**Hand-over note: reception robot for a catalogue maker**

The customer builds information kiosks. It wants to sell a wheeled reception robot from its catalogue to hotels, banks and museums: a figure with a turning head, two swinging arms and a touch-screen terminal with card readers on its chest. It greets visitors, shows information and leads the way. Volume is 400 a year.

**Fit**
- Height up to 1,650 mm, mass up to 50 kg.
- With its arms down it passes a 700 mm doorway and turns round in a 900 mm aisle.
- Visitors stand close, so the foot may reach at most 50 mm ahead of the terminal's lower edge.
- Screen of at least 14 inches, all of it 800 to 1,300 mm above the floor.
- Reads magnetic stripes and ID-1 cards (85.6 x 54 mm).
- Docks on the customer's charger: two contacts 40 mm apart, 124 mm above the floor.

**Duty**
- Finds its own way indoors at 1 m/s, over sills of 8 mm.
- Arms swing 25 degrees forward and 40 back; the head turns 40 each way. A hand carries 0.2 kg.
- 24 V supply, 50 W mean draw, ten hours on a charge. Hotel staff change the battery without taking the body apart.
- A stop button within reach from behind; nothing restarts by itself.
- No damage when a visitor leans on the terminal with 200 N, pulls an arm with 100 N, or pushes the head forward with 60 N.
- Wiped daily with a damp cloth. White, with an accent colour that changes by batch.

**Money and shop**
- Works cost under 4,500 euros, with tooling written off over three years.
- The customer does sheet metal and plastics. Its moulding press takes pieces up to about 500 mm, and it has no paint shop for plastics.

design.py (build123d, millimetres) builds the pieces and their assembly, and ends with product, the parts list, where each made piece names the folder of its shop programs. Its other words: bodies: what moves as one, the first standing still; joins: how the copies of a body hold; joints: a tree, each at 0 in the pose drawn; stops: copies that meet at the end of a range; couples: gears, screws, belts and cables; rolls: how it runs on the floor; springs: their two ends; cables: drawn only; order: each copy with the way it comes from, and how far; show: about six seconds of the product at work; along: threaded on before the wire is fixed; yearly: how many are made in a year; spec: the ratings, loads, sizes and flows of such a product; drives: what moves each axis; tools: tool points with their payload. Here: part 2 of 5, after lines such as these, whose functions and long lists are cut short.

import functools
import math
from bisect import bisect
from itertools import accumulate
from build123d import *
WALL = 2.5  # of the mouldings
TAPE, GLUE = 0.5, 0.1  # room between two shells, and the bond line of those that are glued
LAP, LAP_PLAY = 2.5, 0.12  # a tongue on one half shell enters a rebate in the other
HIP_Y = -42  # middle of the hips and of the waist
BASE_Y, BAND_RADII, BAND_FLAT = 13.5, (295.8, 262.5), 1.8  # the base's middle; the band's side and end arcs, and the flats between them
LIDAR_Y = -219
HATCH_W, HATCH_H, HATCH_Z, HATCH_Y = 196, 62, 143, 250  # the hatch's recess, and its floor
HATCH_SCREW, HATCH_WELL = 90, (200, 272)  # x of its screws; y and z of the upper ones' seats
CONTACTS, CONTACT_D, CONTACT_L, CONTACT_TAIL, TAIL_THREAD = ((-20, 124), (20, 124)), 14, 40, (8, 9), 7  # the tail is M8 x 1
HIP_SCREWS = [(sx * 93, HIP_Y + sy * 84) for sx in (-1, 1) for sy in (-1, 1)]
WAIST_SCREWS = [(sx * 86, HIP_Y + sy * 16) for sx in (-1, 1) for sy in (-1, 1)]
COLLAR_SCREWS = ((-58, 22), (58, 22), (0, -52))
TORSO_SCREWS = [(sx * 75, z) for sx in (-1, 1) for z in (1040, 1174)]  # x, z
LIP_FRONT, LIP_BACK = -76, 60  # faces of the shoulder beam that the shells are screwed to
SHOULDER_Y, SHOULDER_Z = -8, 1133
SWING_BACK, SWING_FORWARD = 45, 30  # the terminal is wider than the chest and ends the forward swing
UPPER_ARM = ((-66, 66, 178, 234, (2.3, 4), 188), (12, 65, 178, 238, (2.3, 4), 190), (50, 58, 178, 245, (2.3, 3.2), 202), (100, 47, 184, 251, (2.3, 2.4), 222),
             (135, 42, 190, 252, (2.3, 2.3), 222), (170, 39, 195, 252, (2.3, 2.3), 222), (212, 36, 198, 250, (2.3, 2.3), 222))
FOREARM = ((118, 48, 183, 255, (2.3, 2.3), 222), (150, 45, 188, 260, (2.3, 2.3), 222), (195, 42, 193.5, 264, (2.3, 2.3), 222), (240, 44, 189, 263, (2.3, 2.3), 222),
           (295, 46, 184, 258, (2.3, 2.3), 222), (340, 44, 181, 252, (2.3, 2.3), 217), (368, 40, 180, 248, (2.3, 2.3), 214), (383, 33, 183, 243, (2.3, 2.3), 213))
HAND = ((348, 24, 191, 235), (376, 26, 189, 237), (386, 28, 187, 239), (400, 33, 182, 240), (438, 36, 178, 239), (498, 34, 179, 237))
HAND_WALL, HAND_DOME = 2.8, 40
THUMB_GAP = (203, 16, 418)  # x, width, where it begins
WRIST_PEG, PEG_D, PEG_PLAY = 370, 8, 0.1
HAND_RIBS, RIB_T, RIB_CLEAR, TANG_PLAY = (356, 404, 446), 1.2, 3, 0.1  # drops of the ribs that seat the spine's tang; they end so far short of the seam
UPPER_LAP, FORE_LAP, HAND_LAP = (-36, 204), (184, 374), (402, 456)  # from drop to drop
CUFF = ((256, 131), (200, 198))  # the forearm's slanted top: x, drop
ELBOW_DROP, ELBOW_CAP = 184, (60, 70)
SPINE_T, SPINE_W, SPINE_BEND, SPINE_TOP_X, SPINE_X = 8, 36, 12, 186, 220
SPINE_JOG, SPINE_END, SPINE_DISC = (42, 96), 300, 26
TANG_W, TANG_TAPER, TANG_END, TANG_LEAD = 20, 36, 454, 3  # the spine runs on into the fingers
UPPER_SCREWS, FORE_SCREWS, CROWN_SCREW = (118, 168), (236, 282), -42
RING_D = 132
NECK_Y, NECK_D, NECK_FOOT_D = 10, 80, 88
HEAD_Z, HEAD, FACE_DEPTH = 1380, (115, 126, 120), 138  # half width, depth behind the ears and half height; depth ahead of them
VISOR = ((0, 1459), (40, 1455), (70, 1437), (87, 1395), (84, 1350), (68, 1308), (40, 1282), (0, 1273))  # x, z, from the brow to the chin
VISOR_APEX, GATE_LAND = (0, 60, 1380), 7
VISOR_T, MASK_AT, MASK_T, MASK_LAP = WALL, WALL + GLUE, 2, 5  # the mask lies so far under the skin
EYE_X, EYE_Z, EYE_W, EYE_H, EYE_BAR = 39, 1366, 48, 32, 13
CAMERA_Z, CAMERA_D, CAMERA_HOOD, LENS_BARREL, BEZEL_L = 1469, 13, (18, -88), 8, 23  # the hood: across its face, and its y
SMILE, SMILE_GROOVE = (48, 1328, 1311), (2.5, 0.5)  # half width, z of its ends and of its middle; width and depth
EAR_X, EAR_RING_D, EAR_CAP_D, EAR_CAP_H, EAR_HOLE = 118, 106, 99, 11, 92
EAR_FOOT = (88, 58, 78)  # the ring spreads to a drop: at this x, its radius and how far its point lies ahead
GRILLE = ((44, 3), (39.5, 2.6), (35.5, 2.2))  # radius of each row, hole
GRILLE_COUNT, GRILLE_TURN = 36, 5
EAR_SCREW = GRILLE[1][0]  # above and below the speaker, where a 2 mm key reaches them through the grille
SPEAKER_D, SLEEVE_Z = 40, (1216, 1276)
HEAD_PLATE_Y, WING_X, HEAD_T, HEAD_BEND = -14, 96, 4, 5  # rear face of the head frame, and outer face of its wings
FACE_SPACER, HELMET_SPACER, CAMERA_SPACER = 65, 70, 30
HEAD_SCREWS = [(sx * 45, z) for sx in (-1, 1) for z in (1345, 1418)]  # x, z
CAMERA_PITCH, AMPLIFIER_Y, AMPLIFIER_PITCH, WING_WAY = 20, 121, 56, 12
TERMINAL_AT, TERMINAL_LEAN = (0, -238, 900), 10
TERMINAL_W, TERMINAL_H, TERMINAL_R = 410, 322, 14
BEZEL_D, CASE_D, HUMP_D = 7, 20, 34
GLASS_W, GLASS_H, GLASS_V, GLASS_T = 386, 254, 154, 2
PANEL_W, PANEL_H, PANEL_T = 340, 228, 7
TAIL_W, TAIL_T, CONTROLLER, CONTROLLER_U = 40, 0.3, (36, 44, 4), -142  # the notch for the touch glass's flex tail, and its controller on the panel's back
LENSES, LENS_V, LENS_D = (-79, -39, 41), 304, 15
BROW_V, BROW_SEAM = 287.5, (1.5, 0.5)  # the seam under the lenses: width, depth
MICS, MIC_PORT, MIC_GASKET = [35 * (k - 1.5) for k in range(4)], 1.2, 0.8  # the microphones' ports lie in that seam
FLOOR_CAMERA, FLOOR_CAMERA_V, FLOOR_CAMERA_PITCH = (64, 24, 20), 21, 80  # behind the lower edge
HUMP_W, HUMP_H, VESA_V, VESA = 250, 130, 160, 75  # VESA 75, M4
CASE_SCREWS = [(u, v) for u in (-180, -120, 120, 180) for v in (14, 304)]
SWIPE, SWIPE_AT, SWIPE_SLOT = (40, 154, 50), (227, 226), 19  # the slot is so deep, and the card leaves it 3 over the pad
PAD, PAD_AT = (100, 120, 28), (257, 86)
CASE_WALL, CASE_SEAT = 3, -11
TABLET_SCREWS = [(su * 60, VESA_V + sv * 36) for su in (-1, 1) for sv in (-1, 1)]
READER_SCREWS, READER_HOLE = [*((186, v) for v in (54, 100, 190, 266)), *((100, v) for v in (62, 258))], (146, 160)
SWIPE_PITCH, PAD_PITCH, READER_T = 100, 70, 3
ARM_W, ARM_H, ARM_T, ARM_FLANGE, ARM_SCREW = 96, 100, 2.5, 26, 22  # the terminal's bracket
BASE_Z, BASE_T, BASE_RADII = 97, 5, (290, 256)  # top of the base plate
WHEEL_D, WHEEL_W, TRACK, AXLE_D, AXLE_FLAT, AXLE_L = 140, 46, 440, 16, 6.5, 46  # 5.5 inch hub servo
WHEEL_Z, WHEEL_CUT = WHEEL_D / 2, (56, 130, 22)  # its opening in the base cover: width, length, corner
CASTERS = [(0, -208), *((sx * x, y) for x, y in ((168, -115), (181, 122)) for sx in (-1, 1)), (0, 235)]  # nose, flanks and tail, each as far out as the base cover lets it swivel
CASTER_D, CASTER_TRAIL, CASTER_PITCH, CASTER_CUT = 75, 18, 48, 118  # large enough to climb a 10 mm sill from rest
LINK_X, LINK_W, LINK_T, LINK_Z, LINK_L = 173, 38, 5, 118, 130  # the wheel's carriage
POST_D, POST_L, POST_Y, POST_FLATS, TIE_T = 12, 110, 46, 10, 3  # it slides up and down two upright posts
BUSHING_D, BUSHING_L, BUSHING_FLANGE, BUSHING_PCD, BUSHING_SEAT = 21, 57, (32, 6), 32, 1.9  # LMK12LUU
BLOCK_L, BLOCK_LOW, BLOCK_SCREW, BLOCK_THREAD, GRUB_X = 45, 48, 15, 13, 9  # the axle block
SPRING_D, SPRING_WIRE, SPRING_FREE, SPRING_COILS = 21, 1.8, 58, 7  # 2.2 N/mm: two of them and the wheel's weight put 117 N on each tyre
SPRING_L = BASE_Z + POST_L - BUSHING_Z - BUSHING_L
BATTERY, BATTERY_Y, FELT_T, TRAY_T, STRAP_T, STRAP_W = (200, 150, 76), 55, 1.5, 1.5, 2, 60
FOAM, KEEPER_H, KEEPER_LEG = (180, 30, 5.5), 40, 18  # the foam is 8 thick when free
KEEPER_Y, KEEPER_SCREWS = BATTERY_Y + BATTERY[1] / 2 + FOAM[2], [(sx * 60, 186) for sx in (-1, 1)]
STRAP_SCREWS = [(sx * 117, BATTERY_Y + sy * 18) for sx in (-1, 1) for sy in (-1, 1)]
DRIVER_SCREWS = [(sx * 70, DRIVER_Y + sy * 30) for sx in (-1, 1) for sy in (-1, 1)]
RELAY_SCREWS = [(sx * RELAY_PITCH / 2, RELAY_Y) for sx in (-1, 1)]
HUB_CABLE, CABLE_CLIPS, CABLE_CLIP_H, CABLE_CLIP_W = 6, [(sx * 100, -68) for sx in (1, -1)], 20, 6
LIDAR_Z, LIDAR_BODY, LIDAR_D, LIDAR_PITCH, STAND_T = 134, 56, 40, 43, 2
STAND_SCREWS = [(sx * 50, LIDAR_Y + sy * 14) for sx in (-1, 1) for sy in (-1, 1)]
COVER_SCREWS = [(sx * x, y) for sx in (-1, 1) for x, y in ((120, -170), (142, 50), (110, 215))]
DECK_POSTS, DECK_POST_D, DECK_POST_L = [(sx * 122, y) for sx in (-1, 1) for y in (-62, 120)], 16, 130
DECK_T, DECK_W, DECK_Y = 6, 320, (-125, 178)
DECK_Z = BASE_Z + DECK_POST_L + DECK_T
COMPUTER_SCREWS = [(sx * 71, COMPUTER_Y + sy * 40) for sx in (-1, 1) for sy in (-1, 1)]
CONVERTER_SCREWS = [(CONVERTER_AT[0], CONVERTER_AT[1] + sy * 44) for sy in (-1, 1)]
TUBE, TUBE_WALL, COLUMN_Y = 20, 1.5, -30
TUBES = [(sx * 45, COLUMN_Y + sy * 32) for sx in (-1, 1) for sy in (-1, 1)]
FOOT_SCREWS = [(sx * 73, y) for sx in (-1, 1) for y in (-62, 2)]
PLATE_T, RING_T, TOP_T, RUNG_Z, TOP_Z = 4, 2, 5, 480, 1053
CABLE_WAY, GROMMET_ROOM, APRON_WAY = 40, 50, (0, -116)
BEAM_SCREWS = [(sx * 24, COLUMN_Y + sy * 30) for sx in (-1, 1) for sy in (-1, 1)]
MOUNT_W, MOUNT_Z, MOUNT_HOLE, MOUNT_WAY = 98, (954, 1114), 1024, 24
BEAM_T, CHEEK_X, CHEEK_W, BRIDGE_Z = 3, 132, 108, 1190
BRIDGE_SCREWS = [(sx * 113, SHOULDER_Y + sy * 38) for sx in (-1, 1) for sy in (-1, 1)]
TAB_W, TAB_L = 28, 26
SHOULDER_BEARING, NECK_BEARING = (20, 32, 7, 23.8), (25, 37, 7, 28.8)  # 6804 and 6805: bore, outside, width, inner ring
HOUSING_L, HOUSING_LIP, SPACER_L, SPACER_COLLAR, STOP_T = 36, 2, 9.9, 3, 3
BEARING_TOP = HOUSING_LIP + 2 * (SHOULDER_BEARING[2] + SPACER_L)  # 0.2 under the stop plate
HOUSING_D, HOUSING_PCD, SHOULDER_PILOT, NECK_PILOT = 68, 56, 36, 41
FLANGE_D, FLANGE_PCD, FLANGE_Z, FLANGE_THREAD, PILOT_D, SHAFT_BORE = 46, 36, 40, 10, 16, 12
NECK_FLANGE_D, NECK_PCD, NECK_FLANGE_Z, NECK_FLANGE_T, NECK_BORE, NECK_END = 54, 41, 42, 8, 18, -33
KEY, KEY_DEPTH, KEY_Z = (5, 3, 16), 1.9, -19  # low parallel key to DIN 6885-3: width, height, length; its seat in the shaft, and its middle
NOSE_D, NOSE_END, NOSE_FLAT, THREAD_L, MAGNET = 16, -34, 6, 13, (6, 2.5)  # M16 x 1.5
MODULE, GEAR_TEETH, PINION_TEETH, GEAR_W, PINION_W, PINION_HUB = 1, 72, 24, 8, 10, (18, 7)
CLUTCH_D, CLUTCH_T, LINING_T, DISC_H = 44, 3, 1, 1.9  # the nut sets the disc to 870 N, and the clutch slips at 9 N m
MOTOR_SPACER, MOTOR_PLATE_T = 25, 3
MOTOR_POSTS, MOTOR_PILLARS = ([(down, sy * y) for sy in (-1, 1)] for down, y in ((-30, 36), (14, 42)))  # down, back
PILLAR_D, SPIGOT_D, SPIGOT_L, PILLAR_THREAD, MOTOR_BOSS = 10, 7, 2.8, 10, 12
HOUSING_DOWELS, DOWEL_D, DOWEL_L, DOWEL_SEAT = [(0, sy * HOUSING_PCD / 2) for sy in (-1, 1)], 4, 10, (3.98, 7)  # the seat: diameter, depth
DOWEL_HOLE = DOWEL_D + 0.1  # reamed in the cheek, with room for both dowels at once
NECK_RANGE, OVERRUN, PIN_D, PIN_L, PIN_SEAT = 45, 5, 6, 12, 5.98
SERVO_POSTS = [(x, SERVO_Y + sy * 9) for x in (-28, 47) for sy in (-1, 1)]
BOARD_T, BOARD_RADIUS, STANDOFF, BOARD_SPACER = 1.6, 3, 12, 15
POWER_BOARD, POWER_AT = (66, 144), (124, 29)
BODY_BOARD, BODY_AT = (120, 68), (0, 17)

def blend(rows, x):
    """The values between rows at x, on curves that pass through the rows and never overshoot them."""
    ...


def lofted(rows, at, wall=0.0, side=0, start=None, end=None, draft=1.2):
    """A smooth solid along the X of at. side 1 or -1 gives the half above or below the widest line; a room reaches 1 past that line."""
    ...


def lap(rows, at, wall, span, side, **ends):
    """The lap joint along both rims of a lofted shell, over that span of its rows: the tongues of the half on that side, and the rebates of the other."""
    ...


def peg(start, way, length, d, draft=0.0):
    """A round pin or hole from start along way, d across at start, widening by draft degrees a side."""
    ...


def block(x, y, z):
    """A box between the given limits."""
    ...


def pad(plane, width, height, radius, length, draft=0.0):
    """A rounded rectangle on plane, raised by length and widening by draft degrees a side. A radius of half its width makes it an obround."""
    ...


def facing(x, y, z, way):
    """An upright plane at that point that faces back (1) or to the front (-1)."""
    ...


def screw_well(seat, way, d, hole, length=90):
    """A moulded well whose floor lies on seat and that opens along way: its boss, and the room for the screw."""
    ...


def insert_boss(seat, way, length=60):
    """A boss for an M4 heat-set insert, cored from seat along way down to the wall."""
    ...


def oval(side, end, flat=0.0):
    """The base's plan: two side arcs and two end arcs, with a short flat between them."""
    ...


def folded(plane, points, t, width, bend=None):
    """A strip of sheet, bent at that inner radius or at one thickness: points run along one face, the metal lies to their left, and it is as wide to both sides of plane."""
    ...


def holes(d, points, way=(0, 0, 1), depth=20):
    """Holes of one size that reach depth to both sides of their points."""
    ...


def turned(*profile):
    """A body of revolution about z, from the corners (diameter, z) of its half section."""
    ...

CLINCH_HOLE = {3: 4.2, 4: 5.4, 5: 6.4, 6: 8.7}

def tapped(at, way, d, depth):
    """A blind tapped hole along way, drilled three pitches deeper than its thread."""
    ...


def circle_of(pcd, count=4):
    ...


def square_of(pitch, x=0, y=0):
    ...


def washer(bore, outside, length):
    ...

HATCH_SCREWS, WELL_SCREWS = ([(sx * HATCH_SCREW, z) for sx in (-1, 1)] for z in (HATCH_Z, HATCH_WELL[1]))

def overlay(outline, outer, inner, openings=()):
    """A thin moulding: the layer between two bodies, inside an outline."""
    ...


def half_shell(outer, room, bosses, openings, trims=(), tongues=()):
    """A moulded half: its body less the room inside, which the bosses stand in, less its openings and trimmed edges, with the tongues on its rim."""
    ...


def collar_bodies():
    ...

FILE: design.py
def make_collar():
    """The yellow insert lies under the neckline, on three bosses that stand on the bridge."""
    return overlay(*collar_bodies())


def make_shoulder_ring():
    """A dish that closes the armhole and shows as a thin ring between chest and arm."""
    with BuildPart() as part:
        add(turned((FLANGE_D + 2, 0), (RING_D - 0.4, 0), (RING_D, 6.2), (RING_D - 4.6, 6.2), (RING_D - 5, WALL), (FLANGE_D + 2, WALL)))
        add(holes(4.5, circle_of(HOUSING_PCD)), mode=Mode.SUBTRACT)
    return part.part


# ======================================================================= Arms. The origin lies on the shoulder axis, in the robot's middle plane

HANGING = Plane(origin=(0, 0, 0), x_dir=(0, 0, -1), z_dir=(1, 0, 0))
HAND_PLANE = Plane(origin=(0, 0, 0), x_dir=(0, 0, -1), z_dir=(0, -1, 0))
UPPER_ROWS, FORE_ROWS = ([(drop, -half, half, inner, outer, n, mid) for drop, half, inner, outer, n, mid in rows] for rows in (UPPER_ARM, FOREARM))
HAND_ROWS = [(drop, inner, outer, -half, half, (2.4, 2.4), 0) for drop, half, inner, outer in HAND]
SHOULDER_DOME = (-UPPER_ARM[0][0], True)
UPPER_SEATS = [(CROWN_SCREW, SPINE_TOP_X, SPINE_TOP_X + SPINE_T), *((drop, SPINE_X, SPINE_X + SPINE_T) for drop in UPPER_SCREWS)]
FORE_SEATS = [(drop, SPINE_X, SPINE_X + SPINE_T) for drop in FORE_SCREWS]


@functools.cache
def upper_arm(side, wall=0.0):
    return lofted(UPPER_ROWS, HANGING, wall, side, start=SHOULDER_DOME)


@functools.cache
def forearm(side, wall=0.0):
    return lofted(FORE_ROWS, HANGING, wall, side)


def arm_screws(side, seats):
    """Wells in the inner half (-1) and cored bosses in the outer half (1); seats: drop, and the x of the two faces that they bear on."""
    if side > 0:
        return [insert_boss((outer, 0, -drop), (1, 0, 0)) for drop, _, outer in seats], []
    wells = [screw_well((inner, 0, -drop), (-1, 0, 0), 8.4, 4.5, 50) for drop, inner, _ in seats]
    return [boss for boss, _ in wells], [cut for _, cuts in wells for cut in cuts]


def upper_arm_features(side):
    bosses, openings = arm_screws(side, UPPER_SEATS)
    return bosses, openings + [peg((SPINE_TOP_X - 2, 0, 0), (-1, 0, 0), 12, FLANGE_D + 1, 1)] * (side < 0)


def lapped(side, laps):
    """Trims and tongues of one half: the half on the side of -1 has the tongues, the other the rebates."""
    tongues, rebates = laps
    return (rebates, []) if side > 0 else ([], tongues)


def upper_arm_edges(side):
    return lapped(side, lap(UPPER_ROWS, HANGING, WALL, UPPER_LAP, -1, start=SHOULDER_DOME))


def forearm_edges(side):
    return lapped(side, lap(FORE_ROWS, HANGING, WALL, FORE_LAP, -1))


def hand_edges(side):
    """With the holes for the forearm's pegs."""
    trims, tongues = lapped(side, lap(HAND_ROWS, HAND_PLANE, HAND_WALL, HAND_LAP, -1, end=(HAND_DOME, False)))
    return [*trims, peg((170, 0, -WRIST_PEG), (1, 0, 0), 90, PEG_D)], tongues


def make_upper_arm_outer():
    """Upper arm and forearm are parted along their widest line"""
    return half_shell(upper_arm(1), upper_arm(1, WALL), *upper_arm_features(1), *upper_arm_edges(1))


def make_upper_arm_inner():
    return half_shell(upper_arm(-1), upper_arm(-1, WALL), *upper_arm_features(-1), *upper_arm_edges(-1))


def cuff():
    """What lies above the forearm's slanted top."""
    (x1, high), (x0, low) = CUFF
    slope = Vector(x1 - x0, 0, low - high) * 3
    top, foot = Vector(x1, -120, -high) + slope, Vector(x0, -120, -low) - slope
    return Solid.extrude(Face(Wire.make_polygon([foot, top, (foot.X, -120, top.Z)])), (0, 240, 0))


def forearm_features(side):
    """A peg on each half enters the hand's wrist, and keeps the hand from sliding off the spine's tang."""
    bosses, openings = arm_screws(side, FORE_SEATS)
    way = Vector(side, 0, 0)
    wrist = Vector(blend(HAND, WRIST_PEG + 5)[2 if side > 0 else 1] + side * 2.5 * PEG_PLAY, 0, -WRIST_PEG)
    stud = peg(wrist - way * 4, way, 5, PEG_D - PEG_PLAY - 0.08, 0.6) + peg(wrist, way, 30, PEG_D + 2, 0.6)
    return [*bosses, stud - peg(wrist - way * 5, way, 36, PEG_D - 3, -0.6)], [*openings, cuff()] if side < 0 else openings


def make_forearm_outer():
    return half_shell(forearm(1), forearm(1, WALL), *forearm_features(1), [cuff(), *forearm_edges(1)[0]])


def make_forearm_inner():
    return half_shell(forearm(-1), forearm(-1, WALL), *forearm_features(-1), *forearm_edges(-1))


def elbow_bodies():
    with BuildPart() as outline:
        with BuildSketch(Plane.YZ.offset(235)):
            with Locations((0, -ELBOW_DROP)):
                Ellipse(ELBOW_CAP[0] / 2, ELBOW_CAP[1] / 2)
        extrude(amount=80)
    return outline.part, forearm(1, -1.6), forearm(1, -GLUE)


def make_elbow_cap():
    return overlay(*elbow_bodies())


def thumb_gap(side, grow=0.0):
    x, width, start = THUMB_GAP
    return pad(facing(x, 2 * side, -start - 60, -side), width + 2 * grow, 120 + 2 * grow, width / 2 + grow, 50, 1)


def hand_ribs(side):
    """Three cross ribs in one half of a hand. Their notches are the tang's socket, and take a pull on the hand straight into the spine."""
    x, floor = SPINE_X + SPINE_T / 2, -side * (TANG_W / 2 + TANG_PLAY)
    return [pad(facing(x - 12, -side * RIB_CLEAR, -drop, -side), 80, RIB_T, RIB_T / 2, 36, 0.55) - pad(facing(x, floor, -drop, side), SPINE_T + 2 * TANG_PLAY, 12, 1, 12, 0.6) for drop in HAND_RIBS]


def hand_bodies(side):
    """Outer body, room, the ribs and the wall round the thumb's gap, and the openings of one half of a hand."""
    outer, room = (lofted(HAND_ROWS, HAND_PLANE, wall, side, end=(HAND_DOME, False)) for wall in (0, HAND_WALL))
    return outer, room, [thumb_gap(side, HAND_WALL), *hand_ribs(side)], [thumb_gap(side)]


def make_arm_spine():
    """A jogged flat bar from the shoulder flange through the forearm, with a tang in the hand"""
    start, end = SPINE_JOG
    top = 10 - CROWN_SCREW
    with BuildPart() as part:
        add(folded(Plane.XZ, [(SPINE_TOP_X, top), (SPINE_TOP_X, -start), (SPINE_X, -end), (SPINE_X, -TANG_END)], SPINE_T, 2 * SPINE_DISC + 4, SPINE_BEND))
        with BuildSketch(Plane.YZ.offset(SPINE_TOP_X - 5)):
            Circle(SPINE_DISC)
            half = [(SPINE_W / 2, 0), (SPINE_W / 2, -SPINE_END), (TANG_W / 2, -SPINE_END - TANG_TAPER), (TANG_W / 2, 2 * TANG_LEAD - TANG_END), (TANG_W / 2 - TANG_LEAD, -TANG_END)]
            Polygon(*((-y, z) for y, z in half), *half[::-1], align=None)
            with Locations((0, (top - 1) / 2)):
                SlotOverall(top - 1, 18, rotation=90)
            with Locations(*circle_of(FLANGE_PCD), *((0, -drop) for drop, _, _ in UPPER_SEATS + FORE_SEATS)):
                Circle(4.5 / 2, mode=Mode.SUBTRACT)
            Circle(PILOT_D / 2 + 0.15, mode=Mode.SUBTRACT)
        extrude(amount=60, mode=Mode.INTERSECT)
    return part.part


def make_hand_half_a():
    """The hand is hollow, in two moulded halves with a seam round its edge"""
    return half_shell(*hand_bodies(1), *hand_edges(1))


def make_hand_half_b():
    return half_shell(*hand_bodies(-1), *hand_edges(-1))


# ======================================================================= Head


@functools.cache
def skull(side, depth=0.0, past=0.0):
    """The front (-1) or rear (1) half of the head, so far under its skin. Its widest line lies 2 beyond the seam, for draft."""
    width, length, height = (r - depth for r in (HEAD[0], HEAD[1] if side > 0 else FACE_DEPTH, HEAD[2]))
    with BuildPart() as part:
        with BuildSketch():
            with Locations((0, -2 * side)):
                Ellipse(height, length + 2)
            Rectangle(200, 300, align=(Align.MIN, Align.CENTER), mode=Mode.INTERSECT)
            split(bisect_by=Plane(origin=(0, -side * past, 0), z_dir=(0, side, 0)))
        revolve(axis=Axis.Y)
    stretch = Matrix([[0, 0, width / height, 0], [0, 1, 0, NECK_Y], [-1, 0, 0, HEAD_Z], [0, 0, 0, 1]])
    return part.part.solid().transform_geometry(stretch)


def on_face(x, z, depth=0.0):
    width, length, height = (r - depth for r in (HEAD[0], FACE_DEPTH, HEAD[2]))
    return Vector(x, NECK_Y + 2 - (length + 2) * math.sqrt(1 - (x / width) ** 2 - ((z - HEAD_Z) / height) ** 2), z)


def visor_cone(grow=0.0):
    """The visor's outline, as a cone from inside the head, so that its edge stands nearly square to the skin."""
    apex = Vector(VISOR_APEX)
    rays = [on_face(x, z) - apex for x, z in (*VISOR[::-1], *((-x, z) for x, z in VISOR[1:-1]))]
    rays = [r + Vector(r.X, 0, r.Z).normalized() * (grow * r.length / -r.Y) for r in rays]
    return Solid.make_loft([Wire([Edge.make_spline([apex + r * (ahead / -r.Y) for r in rays], periodic=True)]) for ahead in (62, 240)], ruled=True)


def gate_land(grow=0.0):
    """A flat on the visor's upper edge, hidden under the helmet, where its gate is cut off"""
    return block((-GATE_LAND / 2 - grow, GATE_LAND / 2 + grow), (-110, -70), (VISOR[0][1] - 8, VISOR[0][1] + 0.1 + grow))


def helmet_lap(shares, depth, past):
    """Two strips on each side of the seam, clear of the ears, the neck and the gate at the crown."""
    with BuildPart() as part:
        with BuildSketch(facing(0, NECK_Y - 0.5, HEAD_Z, 1)):
            for share, mode in zip(shares, (Mode.ADD, Mode.SUBTRACT)):
                Ellipse(HEAD[0] - share * WALL, HEAD[2] - share * WALL, mode=mode)
            Rectangle(300, EAR_HOLE + 8 - 2 * past, mode=Mode.SUBTRACT)
            Rectangle(16 - 2 * past, 300, mode=Mode.SUBTRACT)
            Rectangle(NECK_D + 12 - 2 * past, 150, align=(Align.CENTER, Align.MAX), mode=Mode.SUBTRACT)
        extrude(amount=depth + 0.5)
    return part.part.solids()


def helmet_edges(side):
    """The holes for neck and ears, and the lap: tongues on the front (-1), rebates in the rear (1)."""
    trims, tongues = lapped(side, (helmet_lap((0.5, 0.94), LAP, 0), helmet_lap((0.5 - LAP_PLAY / WALL, 1.5), LAP + 0.3, LAP_PLAY)))
    return [peg((0, NECK_Y, 1200), (0, 0, 1), 100, NECK_D + 1.5), peg((-160, NECK_Y, HEAD_Z), (1, 0, 0), 320, EAR_HOLE), *trims], tongues


def helmet_bodies(side):
    """The front has a hood round the camera."""
    hood = peg((0, CAMERA_HOOD[1], CAMERA_Z), (0, 1, 0), 34, CAMERA_HOOD[0], 7)
    return skull(side) + hood if side < 0 else skull(side), skull(side, WALL, 1)


AMPLIFIER_SCREWS = [(sx * AMPLIFIER_PITCH / 2, HEAD_Z) for sx in (-1, 1)]


def helmet_features(side):
    if side < 0:
        return [], [visor_cone(0.3) + gate_land(0.3), peg((0, -62, CAMERA_Z), (0, -1, 0), 50, CAMERA_D, 0.6)]
    wells = [screw_well((x, HEAD_PLATE_Y + HELMET_SPACER, z), (0, 1, 0), 8.6, 4.5) for x, z in HEAD_SCREWS]
    posts = [peg((x, AMPLIFIER_Y, z), (0, 1, 0), 15, 5.8, 1) - peg((x, AMPLIFIER_Y - 1, z), (0, 1, 0), 9.6, 2.3) for x, z in AMPLIFIER_SCREWS]
    return [boss for boss, _ in wells] + posts, [cut for _, cuts in wells for cut in cuts]


def make_helmet_front():
    """The helmet is parted over the ears"""
    return half_shell(*helmet_bodies(-1), *helmet_features(-1), *helmet_edges(-1))


def make_helmet_rear():
    return half_shell(*helmet_bodies(1), *helmet_features(1), *helmet_edges(1))


def smile():
    """A shallow groove in the visor."""
    half, ends, middle = SMILE
    with BuildPart() as part:
        with BuildSketch(facing(0, -60, 0, -1)):
            with BuildLine() as line:
                ThreePointArc((-half, ends), (0, middle), (half, ends))
            SlotArc(line.edge(), SMILE_GROOVE[0])
        extrude(amount=70)
        add(skull(-1, SMILE_GROOVE[1]), mode=Mode.SUBTRACT)
    return part.part.solid()


def visor_bodies():
    return visor_cone() + gate_land(), skull(-1), skull(-1, VISOR_T, 1), [smile()]


def make_visor():
    return overlay(*visor_bodies())


FACE_SEAT = HEAD_PLATE_Y - HEAD_T - FACE_SPACER - BOARD_T


def eyes():
    """Two arched windows."""
    with BuildPart() as part:
        with BuildSketch(facing(0, -70, EYE_Z, -1)):
            with Locations((-EYE_X, 0), (EYE_X, 0)):
                Ellipse(EYE_W / 2, EYE_H)
                Ellipse(EYE_W / 2 - EYE_BAR, EYE_H - 1.6 * EYE_BAR, mode=Mode.SUBTRACT)
            split(bisect_by=Plane.XZ, keep=Keep.BOTTOM)
            with Locations(*((sx * EYE_X + side * (EYE_W - EYE_BAR) / 2, 0) for sx in (-1, 1) for side in (-1, 1))):
                Circle(EYE_BAR / 2 - 0.2)
        extrude(amount=70)
    return part.part


def mask_bodies():
    behind = skull(-1, MASK_AT + MASK_T, 1).cut(*(insert_boss((x, FACE_SEAT, z), (0, -1, 0)) for x, z in HEAD_SCREWS))
    return visor_cone(MASK_LAP), skull(-1, MASK_AT), behind, eyes().solids()


def make_face_mask():
    """The black face behind the smoked visor. It laps under the helmet, and its bosses carry the eye board."""
    return overlay(*mask_bodies())


DIFFUSER_AT, DIFFUSER_T = MASK_AT + MASK_T + GLUE, 1.5


def diffuser_bodies():
    return pad(facing(0, -70, EYE_Z + 13, -1), 2 * EYE_X + EYE_W + 10, EYE_H + 16, 14, 110), skull(-1, DIFFUSER_AT), skull(-1, DIFFUSER_AT + DIFFUSER_T, 1)


def make_eye_diffuser():
    return overlay(*diffuser_bodies())


def make_camera_bezel():
    with BuildPart() as part:
        add(turned((LENS_BARREL, 0), (LENS_BARREL, BEZEL_L - 1), (LENS_BARREL + 2, BEZEL_L), (CAMERA_D - 1.4, BEZEL_L), (CAMERA_D - 0.4, BEZEL_L - 0.5), (CAMERA_D - 0.4, 0)))
    return part.part


def ear_body(inset=0.0):
    """The ear ring's body about the x axis: round on top, spreading to a drop on the helmet."""
    foot, radius, point = EAR_FOOT

    def ring(x, r, ahead):
        turns = [math.radians(15 + 30 * k) for k in range(12)]
        return Wire([Edge.make_spline([(x, (r + ahead * max(-math.cos(a), 0) ** 2.5) * math.cos(a), r * math.sin(a)) for a in turns], periodic=True, parameters=list(range(13)))])

    return Solid.make_loft([ring(foot - bool(inset), radius - inset, point - radius), ring(EAR_X - inset, EAR_RING_D / 2 - inset * 0.8, inset * 0.4)], ruled=True)


def ear_bodies():
    """Outer body and room, less both halves of the helmet that its foot meets."""
    helmet = [Pos(0, -NECK_Y, -HEAD_Z) * skull(side, -0.15) & block((60, EAR_X - 5), (-200, 200), (-200, 200)) for side in (-1, 1)]
    return ear_body() - helmet[0] - helmet[1], ear_body(WALL)


def ear_features():
    wells = [screw_well((WING_X, 0, sz * EAR_SCREW), (1, 0, 0), 6.6, 3.4, EAR_X - WING_X - 1) for sz in (-1, 1)]
    return [boss for boss, _ in wells], [peg((EAR_X - 4, 0, 0), (1, 0, 0), 6, SPEAKER_D - 3.6), *(cut for _, cuts in wells for cut in cuts)]


def make_ear_ring():
    (outer, room), (bosses, openings) = ear_bodies(), ear_features()
    with BuildPart() as part:
        add(outer)
        add(room, mode=Mode.SUBTRACT)
        add(bosses)
        add(openings, mode=Mode.SUBTRACT)
    return part.part


def ear_dome(inset=0.0):
    radius, height = EAR_CAP_D / 2 - inset, EAR_CAP_H - inset
    with BuildPart() as part:
        with BuildSketch(Plane.XZ):
            with BuildLine():
                Polyline((0, height), (0, -bool(inset)), (radius, -bool(inset)), (radius - 0.6, 4.5 - inset))
                TangentArc((0, height), (radius - 0.6, 4.5 - inset), tangent=(1, 0))
            make_face()
        revolve(axis=Axis.Z)
    return part.part


def make_ear_cap():
    with BuildPart() as part:
        add(ear_dome())
        add(ear_dome(2), mode=Mode.SUBTRACT)
        with BuildSketch(Plane.XY.offset(1)):
            for radius, d in GRILLE:
                with PolarLocations(radius, GRILLE_COUNT, GRILLE_TURN):
                    Circle(d / 2)
        extrude(amount=EAR_CAP_H, mode=Mode.SUBTRACT)
    return part.part


SLEEVE_FLOOR = BRIDGE_Z + NECK_FLANGE_Z + NECK_FLANGE_T


def make_neck_sleeve():
    """It turns with the head, flares into the collar and laps into the helmet; its floor is clamped on the neck flange."""
    (low, high), neck, foot, bore = (z - SLEEVE_FLOOR for z in SLEEVE_Z), NECK_D / 2, NECK_FOOT_D / 2, NECK_BORE / 2 + 1
    with BuildPart() as part:
        with BuildSketch(Plane.XZ):
            with BuildLine():
                Polyline((neck + 0.2, 0), (neck - 0.2, high), (neck - 2.2, high), (neck - 2.6, WALL), (bore, WALL), (bore, 0), (neck - 2.6, 0))
                for inset in (0, 2.8):
                    TangentArc((neck + 0.2 - inset, 0), (foot - inset, low + WALL), tangent=(0.4, -high))
                Polyline((foot - 2.8, low + WALL), (foot - 2.7, low), (foot + 0.03, low), (foot, low + WALL))
            make_face()
        revolve(axis=Axis.Z)
        add(holes(4.5, circle_of(NECK_PCD)), mode=Mode.SUBTRACT)
    return part.part


def make_head_frame():
    """One sheet: a foot on the neck flange, an upright behind the face, and a wing behind each ear"""
    foot, front, stem, band, cheek = SLEEVE_FLOOR + WALL, HEAD_PLATE_Y - HEAD_T, 24, 50, 55
    top = CAMERA_Z + 7
    with BuildPart() as part:
        add(folded(Plane.YZ, [(front, 1300), (front, foot), (NECK_Y + 23, foot)], HEAD_T, 2 * stem, HEAD_BEND))
        add(folded(Plane.XY.offset(HEAD_Z), [(-WING_X, NECK_Y), (-WING_X, front), (WING_X, front), (WING_X, NECK_Y)], HEAD_T, band, HEAD_BEND))
        add([pad(Plane(origin=(x, NECK_Y + 1, HEAD_Z), x_dir=(0, 1, 0), z_dir=(1, 0, 0)), 24, 2 * EAR_SCREW + 15, 6, HEAD_T) for x in (-WING_X, WING_X - HEAD_T)])
        with BuildSketch(facing(0, HEAD_PLATE_Y, 0, -1)):
            half = [(stem, 1296), (cheek, 1336), (cheek, 1427), (17, 1456), (17, top)]
            Polygon(*half, *((-x, z) for x, z in half[::-1]), align=None)
        extrude(amount=HEAD_T)
        add(holes(4.5, [(x, NECK_Y + y, foot) for x, y in circle_of(NECK_PCD)], depth=5) + holes(NECK_BORE + 2, [(0, NECK_Y, foot)], depth=5), mode=Mode.SUBTRACT)
        add(holes(4.5, [(x, front, z) for x, z in HEAD_SCREWS], (0, 1, 0), 5), mode=Mode.SUBTRACT)
        add(holes(3.4, [(sx * CAMERA_PITCH / 2, front, CAMERA_Z) for sx in (-1, 1)], (0, 1, 0), 5), mode=Mode.SUBTRACT)
        add(holes(26, [(0, front, 1345), (0, front, 1425)], (0, 1, 0), 5), mode=Mode.SUBTRACT)
        add(holes(CLINCH_HOLE[3], [(0, NECK_Y, HEAD_Z + sz * EAR_SCREW) for sz in (-1, 1)], (1, 0, 0), 120) + holes(WING_WAY, [(0, NECK_Y + 2, HEAD_Z)], (1, 0, 0), 120), mode=Mode.SUBTRACT)
    return part.part


# ======================================================================= Terminal. The origin is the middle of its lower front edge, z toward the user

TERMINAL = Location(TERMINAL_AT, (90 - TERMINAL_LEAN, 0, 0))


def case_slab(z, length, inset, draft):
    """The terminal's outline at z, raised toward the user (length over 0) or away, narrowing by draft."""
    return pad(Plane(origin=(0, TERMINAL_H / 2, z), x_dir=(1, 0, 0), z_dir=(0, 0, math.copysign(1, length))), TERMINAL_W - 2 * inset, TERMINAL_H - 2 * inset, TERMINAL_R - inset, abs(length), -draft)


def make_terminal_bezel():
    with BuildPart() as part:
        add(case_slab(-BEZEL_D, BEZEL_D, 0, 2))
        fillet(part.faces().sort_by(Axis.Z)[-1].edges(), 2)
        add(case_slab(-BEZEL_D, BEZEL_D - CASE_WALL, WALL, 2), mode=Mode.SUBTRACT)
        add(pad(Plane(origin=(0, GLASS_V, -GLASS_T - CASE_WALL)), GLASS_W + 6, GLASS_H + 6, 5, CASE_WALL, 2))
        add(pad(Plane(origin=(0, GLASS_V, -GLASS_T)), GLASS_W + 0.6, GLASS_H + 0.6, 2, 4, 1), mode=Mode.SUBTRACT)
        add(pad(Plane(origin=(0, GLASS_V, -10)), PANEL_W + 1, PANEL_H + 1, 1, 12), mode=Mode.SUBTRACT)
        add(pad(Plane(origin=(-GLASS_W / 2 + TAIL_W / 2, GLASS_V, -10)), TAIL_W, TAIL_W, 2, 12), mode=Mode.SUBTRACT)
        add(holes(LENS_D, [(u, LENS_V) for u in LENSES]) + holes(MIC_PORT, [(u, BROW_V) for u in MICS]), mode=Mode.SUBTRACT)
        with Locations((0, BROW_V)):
            Box(TERMINAL_W, BROW_SEAM[0], 2 * BROW_SEAM[1], mode=Mode.SUBTRACT)
        for u, v in CASE_SCREWS:
            add(peg((u, v, CASE_SEAT), (0, 0, 1), 9, 5.8, 1))
            add(peg((u, v, CASE_SEAT), (0, 0, 1), 8.5, 2.3), mode=Mode.SUBTRACT)
    return part.part


def hump(inset=0.0):
    return pad(Plane(origin=(0, VESA_V, inset - HUMP_D)), HUMP_W - 1.4 * inset, HUMP_H - 1.4 * inset, 16 - 0.7 * inset, HUMP_D - CASE_D + 1, 20)


def case_body(inset=0.0):
    return case_slab(-BEZEL_D, BEZEL_D - CASE_D + inset, inset, 25) + hump(inset)


FLOOR_CAMERA_SCREWS = [(su * FLOOR_CAMERA_PITCH / 2, FLOOR_CAMERA_V) for su in (-1, 1)]

CASE_INSERTS = [(u, v, -HUMP_D) for u, v in square_of(VESA, 0, VESA_V)] + [(u, v, -CASE_D) for u, v in READER_SCREWS + FLOOR_CAMERA_SCREWS]
TABLET_Z = -22


def case_features():
    wells = [screw_well((u, v, CASE_SEAT), (0, 0, -1), 6.4, 3.2, 12) for u, v in CASE_SCREWS]
    bosses = [boss for boss, _ in wells] + [peg((u, v, z + 10), (0, 0, -1), 9, 9, 1) for u, v, z in CASE_INSERTS]
    bosses += [peg((u, v, TABLET_Z), (0, 0, -1), 11, 5.8, 1) - peg((u, v, TABLET_Z + 1), (0, 0, -1), 10, 2.3) for u, v in TABLET_SCREWS]
    openings = [cut for _, cuts in wells for cut in cuts] + [peg((u, v, z - 1), (0, 0, 1), 9, 5) for u, v, z in CASE_INSERTS]
    openings += [peg((0, VESA_V, -HUMP_D - 1), (0, 0, 1), 5, 30), *(peg((*hole, -CASE_D - 1), (0, 0, 1), 5, 14) for hole in (READER_HOLE, (0, FLOOR_CAMERA_V)))]
    openings += [pad(Plane(origin=(su * (80 + 7 * k), VESA_V, -HUMP_D - 1)), 3, 80, 1.5, 5) for su in (-1, 1) for k in range(5)]  # vents
    return bosses, openings


def make_terminal_back():
    return half_shell(case_body(), case_body(CASE_WALL), *case_features())


def make_reader_bracket():
    """Behind the terminal's left edge. Two legs reach in over and under the hump, and take the leverage of a hand on the pad"""
    with BuildPart() as part:
        with BuildSketch() as outline:
            Polygon((88, 42), (300, 42), (300, 132), (243, 132), (243, 290), (170, 290), (88, 272), (88, 244), (170, 244), (170, 82), (88, 82), align=None)
            fillet(outline.vertices(), 6)
            with Locations(*READER_SCREWS):
                Circle(4.5 / 2, mode=Mode.SUBTRACT)
            with Locations(*READER_FIXINGS):
                Circle(3.4 / 2, mode=Mode.SUBTRACT)
            with Locations(SWIPE_AT, PAD_AT):
                Circle(6, mode=Mode.SUBTRACT)
        extrude(amount=READER_T)
    return part.part


SWIPE_HOLES = [(0, sv * SWIPE_PITCH / 2) for sv in (-1, 1)]
READER_FIXINGS = [(SWIPE_AT[0] + u, SWIPE_AT[1] + v) for u, v in SWIPE_HOLES] + square_of(PAD_PITCH, *PAD_AT)


def arm_corner(up):
    """y and z where the upper (1) or lower (-1) leg of the terminal's bracket leaves the terminal, and where it meets the column."""
    start = (TERMINAL * Pos(0, VESA_V + up * ARM_H / 2, -HUMP_D)).position
    return (start.Y, start.Z), (LIP_FRONT, start.Z - (LIP_FRONT - start.Y) * math.tan(math.radians(TERMINAL_LEAN)))


ARM_SCREWS = [(sx * ARM_SCREW, round(arm_corner(up)[1][1] + up * (ARM_FLANGE - 9))) for sx in (-1, 1) for up in (-1, 1)]  # x, z


def make_terminal_bracket():
    """A hat section from the column through the chest to the terminal's VESA holes"""
    (high, high_foot), (low, low_foot) = arm_corner(1), arm_corner(-1)
    foot = LIP_FRONT - ARM_T
    drop = ARM_T * math.tan(math.radians(TERMINAL_LEAN))
    line = [(foot, high_foot[1] + ARM_FLANGE), (foot, high_foot[1] + drop), high, low, (foot, low_foot[1] + drop), (foot, low_foot[1] - ARM_FLANGE)]
    with BuildPart() as part:
        add(folded(Plane.YZ, line, ARM_T, ARM_W))
        add(holes(CLINCH_HOLE[5], [(x, foot, z) for x, z in ARM_SCREWS], (0, 1, 0), 5), mode=Mode.SUBTRACT)
        add([TERMINAL * hole for hole in holes(4.5, [(u, v, -HUMP_D) for u, v in square_of(VESA, 0, VESA_V)], depth=5) + holes(30, [(0, VESA_V, -HUMP_D)], depth=5)], mode=Mode.SUBTRACT)
    return part.part


# ======================================================================= Chassis

WHEEL_X = TRACK / 2
SIDES = (1, -1)  # left, right
CASTER_SCREWS = [p for x, y in CASTERS for p in square_of(CASTER_PITCH, x, y)]
GUIDES = [(0, sy * POST_Y) for sy in (-1, 1)]
BUSHING_SCREWS = [(x, y + v) for _, y in GUIDES for x, v in circle_of(BUSHING_PCD)]
SPRING_POSTS = [(sx * LINK_X, y) for sx in SIDES for _, y in GUIDES]


def make_base_plate():
    with BuildPart() as part:
        with BuildSketch():
            with Locations((0, BASE_Y)):
                add(oval(*BASE_RADII))
            for sx in SIDES:
                with Locations((sx * WHEEL_X, 0)):
                    RectangleRounded(WHEEL_CUT[0], WHEEL_D + 6, 12, mode=Mode.SUBTRACT)
                with Locations((sx * (LINK_X - 10), 0)):  # for the axle block and the motor's cable
                    RectangleRounded(96, BLOCK_L + 14, 6, mode=Mode.SUBTRACT)
            sizes = {5: CASTER_SCREWS + STRAP_SCREWS + STAND_SCREWS + KEEPER_SCREWS, 4: DRIVER_SCREWS + RELAY_SCREWS + COVER_SCREWS, 6.6: DECK_POSTS + SPRING_POSTS + CABLE_CLIPS}
            for d, points in sizes.items():
                with Locations(*points):
                    Circle(d / 2, mode=Mode.SUBTRACT)
            with Locations((-95, -210), (95, -210)):  # air inlets
                Circle(20, mode=Mode.SUBTRACT)
        extrude(amount=BASE_T)
    return part.part


def make_wheel_carriage():
    """The axle block hangs under it, and two ball bushings stand in its reamed bores. It slides upright."""
    with BuildPart() as part:
        with BuildSketch():
            RectangleRounded(LINK_W, LINK_L, 5)
            for d, points in {BUSHING_D: GUIDES, 4: BUSHING_SCREWS, 6.6: [(0, sy * BLOCK_SCREW) for sy in SIDES]}.items():
                with Locations(*points):
                    Circle(d / 2, mode=Mode.SUBTRACT)
        extrude(amount=LINK_T)
    return part.part


def make_post_tie():
    """It joins the heads of a wheel's two posts, and both springs bear on it."""
    with BuildPart() as part:
        with BuildSketch():
            SlotCenterToCenter(2 * POST_Y, SPRING_D + 5, rotation=90)
            with Locations(*GUIDES):
                Circle(6.6 / 2, mode=Mode.SUBTRACT)
        extrude(amount=TIE_T)
    return part.part


def make_axle_block():
    """Two set screws press on the flat of the hub motor's axle."""
    with BuildPart() as part:
        add(block((-LINK_W / 2, LINK_W / 2), (-BLOCK_L / 2, BLOCK_L / 2), (BLOCK_LOW, LINK_Z)))
        add(holes(AXLE_D, [(0, 0, WHEEL_Z)], (1, 0, 0), 30), mode=Mode.SUBTRACT)
        chamfer(part.edges().filter_by(GeomType.CIRCLE), 0.5)
        add([tapped((0, sy * BLOCK_SCREW, LINK_Z), (0, 0, -1), 6, BLOCK_THREAD) for sy in (-1, 1)], mode=Mode.SUBTRACT)
        add([peg((sx * GRUB_X, 0, BLOCK_LOW), (0, 0, 1), WHEEL_Z - BLOCK_LOW - 4, 6) for sx in SIDES], mode=Mode.SUBTRACT)
    return part.part


POST_THREAD = 15


def post(d, length):
    """A round post, tapped M6 at both ends."""
    with BuildPart() as part:
        Cylinder(d / 2, length, align=(Align.CENTER, Align.CENTER, Align.MIN))
        chamfer(part.edges().filter_by(GeomType.CIRCLE), 0.5)
        add([tapped((0, 0, 0), (0, 0, 1), 6, POST_THREAD), tapped((0, 0, length), (0, 0, -1), 6, POST_THREAD)], mode=Mode.SUBTRACT)
    return part.part


def make_deck_post():
    return post(DECK_POST_D, DECK_POST_L)


def make_wheel_spring():
    return washer(SPRING_D - 2 * SPRING_WIRE, SPRING_D, SPRING_L)


def make_battery_tray():
    """The battery slides in from behind, up to its lip."""
    half = BATTERY[1] / 2
    with BuildPart() as part:
        add(folded(Plane.YZ, [(-half - TRAY_T, 20), (-half - TRAY_T, 0), (half, 0)], TRAY_T, BATTERY[0] - 30))
        with BuildSketch():
            RectangleRounded(2 * STRAP_SCREWS[-1][0] + 20, STRAP_W, 4)
        extrude(amount=TRAY_T)
        add(holes(5.5, [(x, y - BATTERY_Y) for x, y in STRAP_SCREWS]), mode=Mode.SUBTRACT)
    return part.part


def make_battery_strap():
    """A hoop, lined with felt, that stays in place when the battery is changed."""
    side, top, end = BATTERY[0] / 2 + FELT_T, BATTERY[2] + FELT_T, STRAP_SCREWS[-1][0] + 10
    with BuildPart() as part:
        add(folded(Plane.XZ, [(-end, 0), (-side, 0), (-side, top), (side, top), (side, 0), (end, 0)], STRAP_T, STRAP_W))
        add(holes(5.5, [(x, y - BATTERY_Y) for x, y in STRAP_SCREWS]), mode=Mode.SUBTRACT)
    return part.part


def make_battery_keeper():
    """Its front flange presses the battery home through a foam pad, and its two legs carry the hatch."""
    low, (high, z), rear = HATCH_Y - WALL, HATCH_WELL, KEEPER_SCREWS[0][1] + 10
    leg = [(rear, BASE_Z), (low, BASE_Z), (low, HATCH_Z + 22), (high, z - 16), (high, z + 9)]
    with BuildPart() as part:
        add(folded(Plane.YZ, [(KEEPER_Y, BASE_Z + KEEPER_H), (KEEPER_Y, BASE_Z), (rear, BASE_Z)], STRAP_T, 2 * HATCH_SCREW + KEEPER_LEG))
        add([folded(Plane.YZ.offset(x), leg, STRAP_T, KEEPER_LEG) for x, _ in HATCH_SCREWS])
        add(holes(5.5, [(x, y, BASE_Z) for x, y in KEEPER_SCREWS], depth=5), mode=Mode.SUBTRACT)
        add(holes(CLINCH_HOLE[4], [(x, y, z) for y, screws in ((low, HATCH_SCREWS), (high, WELL_SCREWS)) for x, z in screws], (0, 1, 0), 4), mode=Mode.SUBTRACT)
    return part.part


def make_lidar_stand():
    side, top, end = 33, LIDAR_Z - BASE_Z - STAND_T, STAND_SCREWS[-1][0] + 9
    with BuildPart() as part:
        add(folded(Plane.XZ, [(-end, 0), (-side, 0), (-side, top), (side, top), (side, 0), (end, 0)], STAND_T, LIDAR_BODY))
        add(holes(5.5, [(x, y - LIDAR_Y) for x, y in STAND_SCREWS]) + holes(3.4, [(x, y, top) for x, y in square_of(LIDAR_PITCH)], depth=5), mode=Mode.SUBTRACT)
    return part.part


def make_dock_contact():
    """A brass stud that a nut holds in the hatch. Its lug is screwed to the end of its tail, metal on metal."""
    d, tail = CONTACT_TAIL
    with BuildPart() as part:
        add(turned((0, -tail), (d - 1.2, -tail), (d, 0.6 - tail), (d, 0), (CONTACT_D - 1, 0), (CONTACT_D, 0.5), (CONTACT_D, CONTACT_L - 2), (CONTACT_D - 4, CONTACT_L), (0, CONTACT_L)))
        add(tapped((0, 0, -tail), (0, 0, 1), 4, 10), mode=Mode.SUBTRACT)
    return part.part


def corners_of(size, x=0, y=0):
    """A board's four screw holes."""
    return [(x + sx * (size[0] / 2 - 5), y + sy * (size[1] / 2 - 5)) for sx in (-1, 1) for sy in (-1, 1)]


def make_deck():
    front, rear = DECK_Y
    with BuildPart() as part:
        with BuildSketch() as outline:
            with Locations((0, (front + rear) / 2)):
                Rectangle(DECK_W, rear - front)
            fillet(outline.vertices(), 70)
            sizes = {6.6: DECK_POSTS, CLINCH_HOLE[6]: FOOT_SCREWS, 4: COMPUTER_SCREWS + CONVERTER_SCREWS, CLINCH_HOLE[3]: corners_of(POWER_BOARD, *POWER_AT), CABLE_WAY: [(0, COLUMN_Y)]}
            for d, points in sizes.items():
                with Locations(*points):
                    Circle(d / 2, mode=Mode.SUBTRACT)
        extrude(amount=DECK_T)
    return part.part


# ======================================================================= Column and beam

HOUSING_SCREWS = circle_of(HOUSING_PCD)
TUBE_L = TOP_Z - TOP_T - DECK_Z - PLATE_T


def make_column_tube():
    with BuildPart() as part:
        with BuildSketch():
            RectangleRounded(TUBE, TUBE, 2 * TUBE_WALL)
            RectangleRounded(TUBE - 2 * TUBE_WALL, TUBE - 2 * TUBE_WALL, TUBE_WALL, mode=Mode.SUBTRACT)
        extrude(amount=TUBE_L)
    return part.part


def column_plate(size, y, radius, t, sizes, threaded_on=False):
    """A plate of the column with the cable way in its middle; those between the ends are threaded on the four tubes."""
    with BuildPart() as part:
        with BuildSketch():
            with Locations((0, y)):
                RectangleRounded(*size, radius)
            for d, points in {CABLE_WAY: [(0, COLUMN_Y)], **sizes}.items():
                with Locations(*points):
                    Circle(d / 2, mode=Mode.SUBTRACT)
            if threaded_on:
                with Locations(*TUBES):
                    RectangleRounded(TUBE + 0.3, TUBE + 0.3, 2 * TUBE_WALL, mode=Mode.SUBTRACT)
        extrude(amount=t)
    return part.part


def make_column_foot():
    return column_plate((172, 104), COLUMN_Y, 8, PLATE_T, {6.6: FOOT_SCREWS + TUBES, GROMMET_ROOM: [(0, COLUMN_Y)]})  # the holes under the tubes vent them


def make_column_rung():
    return column_plate((130, 104), COLUMN_Y, 8, RING_T, {}, True)


def make_hip_plate():
    return column_plate((258, 232), HIP_Y, 90, RING_T, {CLINCH_HOLE[5]: HIP_SCREWS, 44: [(-95, HIP_Y), (95, HIP_Y)], CABLE_WAY: [(0, COLUMN_Y), APRON_WAY]}, True)


def make_waist_plate():
    return column_plate((188, 134), HIP_Y + 2, 54, RING_T, {CLINCH_HOLE[4]: WAIST_SCREWS}, True)


def make_column_top():
    return column_plate((124, 88), COLUMN_Y + 2, 8, TOP_T, {5: BEAM_SCREWS, GROMMET_ROOM: [(0, COLUMN_Y)]})


def make_mount_plate():
    low, high = MOUNT_Z
    with BuildPart() as part:
        with BuildSketch():
            with Locations((0, (low + high) / 2)):
                RectangleRounded(MOUNT_W, high - low, 6)
            with Locations(*ARM_SCREWS):
                Circle(5.5 / 2, mode=Mode.SUBTRACT)
            with Locations((0, MOUNT_HOLE)):
                Circle(MOUNT_WAY / 2, mode=Mode.SUBTRACT)
        extrude(amount=PLATE_T)
    return part.part


def shell_tabs(top):
    """Four tabs, bent down from a plate whose top lies at that height, for the screws of chest and back."""
    points = [(LIP_BACK, top - TAB_L), (LIP_BACK, top), (LIP_FRONT, top), (LIP_FRONT, top - TAB_L)]
    return [folded(Plane.YZ.offset(x), points, BEAM_T, TAB_W) for x in (TORSO_SCREWS[0][0], -TORSO_SCREWS[0][0])]


def tab_holes(z):
    return holes(CLINCH_HOLE[4], [(x, 0, z) for x in (TORSO_SCREWS[0][0], -TORSO_SCREWS[0][0])], (0, 1, 0), 90)


def make_shoulder_beam():
    """A U whose cheeks carry the shoulder housings and whose top flanges carry the bridge. The holes for dowels and pillars are reamed together, after bending."""
    top, flange = BRIDGE_Z - BEAM_T, BRIDGE_SCREWS[-1][0] - 9
    line = [(-flange, top), (-CHEEK_X, top), (-CHEEK_X, TOP_Z), (CHEEK_X, TOP_Z), (CHEEK_X, top), (flange, top)]
    with BuildPart() as part:
        add(folded(Plane.XZ.offset(-SHOULDER_Y), line, BEAM_T, CHEEK_W))
        add(shell_tabs(TOP_Z + BEAM_T))
        add(block((-61, 61), (LIP_FRONT + 9, LIP_BACK - 7), (TOP_Z, TOP_Z + BEAM_T)))
        add(tab_holes(TORSO_SCREWS[0][1]), mode=Mode.SUBTRACT)
        for d, points in {5.5: BEAM_SCREWS, CABLE_WAY: [(0, COLUMN_Y)], CLINCH_HOLE[3]: corners_of(BODY_BOARD, *BODY_AT)}.items():
            add(holes(d, [(x, y, TOP_Z) for x, y in points], depth=5), mode=Mode.SUBTRACT)
        for d, points in {4.5: HOUSING_SCREWS + MOTOR_POSTS, SHOULDER_PILOT + 0.3: [(0, 0)], DOWEL_HOLE: HOUSING_DOWELS, SPIGOT_D: MOTOR_PILLARS}.items():
            add(holes(d, [(0, SHOULDER_Y + back, SHOULDER_Z - down) for down, back in points], (1, 0, 0), 140), mode=Mode.SUBTRACT)
        add(holes(CLINCH_HOLE[4], [(x, y, top) for x, y in BRIDGE_SCREWS], depth=5), mode=Mode.SUBTRACT)
    return part.part


def make_neck_bridge():
    with BuildPart() as part:
        with BuildSketch(Plane.XY.offset(BRIDGE_Z - BEAM_T)):
            with Locations((0, SHOULDER_Y)):
                RectangleRounded(2 * CHEEK_X - 14, CHEEK_W, 6)
                Rectangle(122, LIP_BACK - LIP_FRONT - 20)
        extrude(amount=BEAM_T)
        add(shell_tabs(BRIDGE_Z))
        add(tab_holes(TORSO_SCREWS[1][1]), mode=Mode.SUBTRACT)
        sizes = {4.5: [*BRIDGE_SCREWS, *COLLAR_SCREWS, *((x, NECK_Y + y) for x, y in HOUSING_SCREWS)], 3.4: SERVO_POSTS, NECK_PILOT + 0.3: [(0, NECK_Y)]}
        for d, points in sizes.items():
            add(holes(d, [(x, y, BRIDGE_Z) for x, y in points], depth=5), mode=Mode.SUBTRACT)
    return part.part


# ======================================================================= Shoulder and neck units. z runs along the axis from the face that the housing stands on

HOUSING_THREAD = 11


def housing_bore(bearing):
    """The inner bearing is pressed into a short seat, against a lip. The outer one slides in by hand and floats, so that the pair is never preloaded."""
    tight, easy, seat = bearing[1] - 0.02, bearing[1] + 0.02, HOUSING_LIP + bearing[2]  # N7, H7
    return [(easy + 1, HOUSING_L), (easy, HOUSING_L - 0.5), (easy, seat + 1), (tight, seat), (tight, HOUSING_LIP), (tight - 3.5, HOUSING_LIP), (tight - 3.5, -BEAM_T)]


def housing_outside(pilot):
    d = HOUSING_D
    return [(pilot - 1, -BEAM_T), (pilot, 0.5 - BEAM_T), (pilot, 0), (d - 1, 0), (d, 0.5), (d, HOUSING_L - 0.5), (d - 1, HOUSING_L)]


def housing(pilot, bearing):
    with BuildPart() as part:
        add(turned(*housing_outside(pilot), *housing_bore(bearing)))
        for x, y in HOUSING_SCREWS:
            add([tapped((x, y, 0), (0, 0, 1), 4, HOUSING_THREAD), tapped((x, y, HOUSING_L), (0, 0, -1), 4, HOUSING_THREAD)], mode=Mode.SUBTRACT)
    return part.part


def make_shoulder_housing():
    """Two dowels in its foot place it on the cheek."""
    d, depth = DOWEL_SEAT
    with BuildPart() as part:
        add(housing(SHOULDER_PILOT, SHOULDER_BEARING))
        add([Pos(x, y) * turned((0, 0), (d, 0), (d, depth + 1), (0, depth + 1 + 0.3 * d)) for x, y in HOUSING_DOWELS], mode=Mode.SUBTRACT)
    return part.part


def make_neck_housing():
    return housing(NECK_PILOT, NECK_BEARING)


def stop_plate(bearing, pin_circle, low, high):
    """It keeps the outer bearing in, and the shaft's pin runs in its notch from low to high degrees. The notch's ends are round, to bed the pin."""
    radius, play = pin_circle / 2, 0.3
    slack, width = (math.degrees(math.asin(v / radius)) for v in (play, PIN_D / 2 - 1))
    with BuildPart() as part:
        with BuildSketch():
            Circle(HOUSING_D / 2)
            with BuildLine(mode=Mode.PRIVATE):
                track = CenterArc((0, 0), radius, low + slack, high - low - 2 * slack)
            SlotArc(track, PIN_D + 2 * play, mode=Mode.SUBTRACT)
            with BuildLine():
                arc = CenterArc((0, 0), radius, low - width, high - low + 2 * width)
                Polyline(arc @ 1, (0, 0), arc @ 0)
            make_face(mode=Mode.SUBTRACT)
            Circle(bearing[1] / 2 - 1.75, mode=Mode.SUBTRACT)
            with Locations(*HOUSING_SCREWS):
                Circle(4.5 / 2, mode=Mode.SUBTRACT)
        extrude(amount=STOP_T)
    return part.part


def make_shoulder_stop():
    return stop_plate(SHOULDER_BEARING, FLANGE_PCD, -SWING_FORWARD - OVERRUN, SWING_BACK + OVERRUN)


def make_neck_stop():
    return stop_plate(NECK_BEARING, NECK_PCD, -NECK_RANGE - OVERRUN, NECK_RANGE + OVERRUN)


def spacer_sizes(bearing):
    """Bore and outside of a spacer that touches the inner rings only."""
    return bearing[0] + 0.1, bearing[3] - 0.2


def spacer_outside(bearing):
    """Its collar keeps it within 0.2 of the bore's axis until the shaft comes."""
    d, collar = spacer_sizes(bearing)[1], bearing[1] - 0.4
    return [(d, 0), (d, SPACER_L - SPACER_COLLAR), (collar, SPACER_L - SPACER_COLLAR), (collar, SPACER_L)]


def spacer_bore(bearing):
    bore = spacer_sizes(bearing)[0]
    return [(bore + 0.8, 0), (bore, 0.4), (bore, SPACER_L - 0.4), (bore + 0.8, SPACER_L)]


def make_shoulder_spacer():
    return revolved(*spacer_outside(SHOULDER_BEARING), *spacer_bore(SHOULDER_BEARING)[::-1])


def make_neck_spacer():
    return revolved(*spacer_outside(NECK_BEARING), *spacer_bore(NECK_BEARING)[::-1])


FLANGE_FACE, NECK_FACE = SPINE_TOP_X - CHEEK_X, NECK_FLANGE_Z + NECK_FLANGE_T
CLUTCH_Z = HOUSING_LIP - SPACER_L  # the clutch lies inward from here
GEAR_Z = CLUTCH_Z - CLUTCH_T - LINING_T - GEAR_W
DISC_Z = GEAR_Z - LINING_T - CLUTCH_T - DISC_H
MOTOR_Z = -BEAM_T - MOTOR_SPACER - MOTOR_PLATE_T
SHAFT_END, SHAFT_BORE_L, SEAT_PLAY = FLANGE_FACE + 3.5, 52, 0.01  # the seats are h6
SHOULDER_SHAFT = [(NOSE_D - 2.4, NOSE_END), (NOSE_D, NOSE_END + 1.2), (NOSE_D, CLUTCH_Z + 1), (SHOULDER_BEARING[0] - 1.4, CLUTCH_Z + 1), (SHOULDER_BEARING[0] - SEAT_PLAY, CLUTCH_Z + 1.7), (SHOULDER_BEARING[0] - SEAT_PLAY, BEARING_TOP),
                  (spacer_sizes(SHOULDER_BEARING)[1], BEARING_TOP), (spacer_sizes(SHOULDER_BEARING)[1], FLANGE_Z), (FLANGE_D - 1, FLANGE_Z), (FLANGE_D, FLANGE_Z + 0.5), (FLANGE_D, FLANGE_FACE),
                  (PILOT_D, FLANGE_FACE), (PILOT_D, SHAFT_END - 0.5), (PILOT_D - 1, SHAFT_END)]
NECK_SHAFT = [(NECK_BEARING[0] - 1.4, NECK_END), (NECK_BEARING[0] - SEAT_PLAY, NECK_END + 0.7), (NECK_BEARING[0] - SEAT_PLAY, BEARING_TOP), (spacer_sizes(NECK_BEARING)[1], BEARING_TOP), (spacer_sizes(NECK_BEARING)[1], NECK_FLANGE_Z),
              (NECK_FLANGE_D - 1, NECK_FLANGE_Z), (NECK_FLANGE_D, NECK_FLANGE_Z + 0.5), (NECK_FLANGE_D, NECK_FACE)]
NOSE_FLAT_END, KEY_FLOOR = CLUTCH_Z + 0.5, NECK_BEARING[0] / 2 - KEY_DEPTH
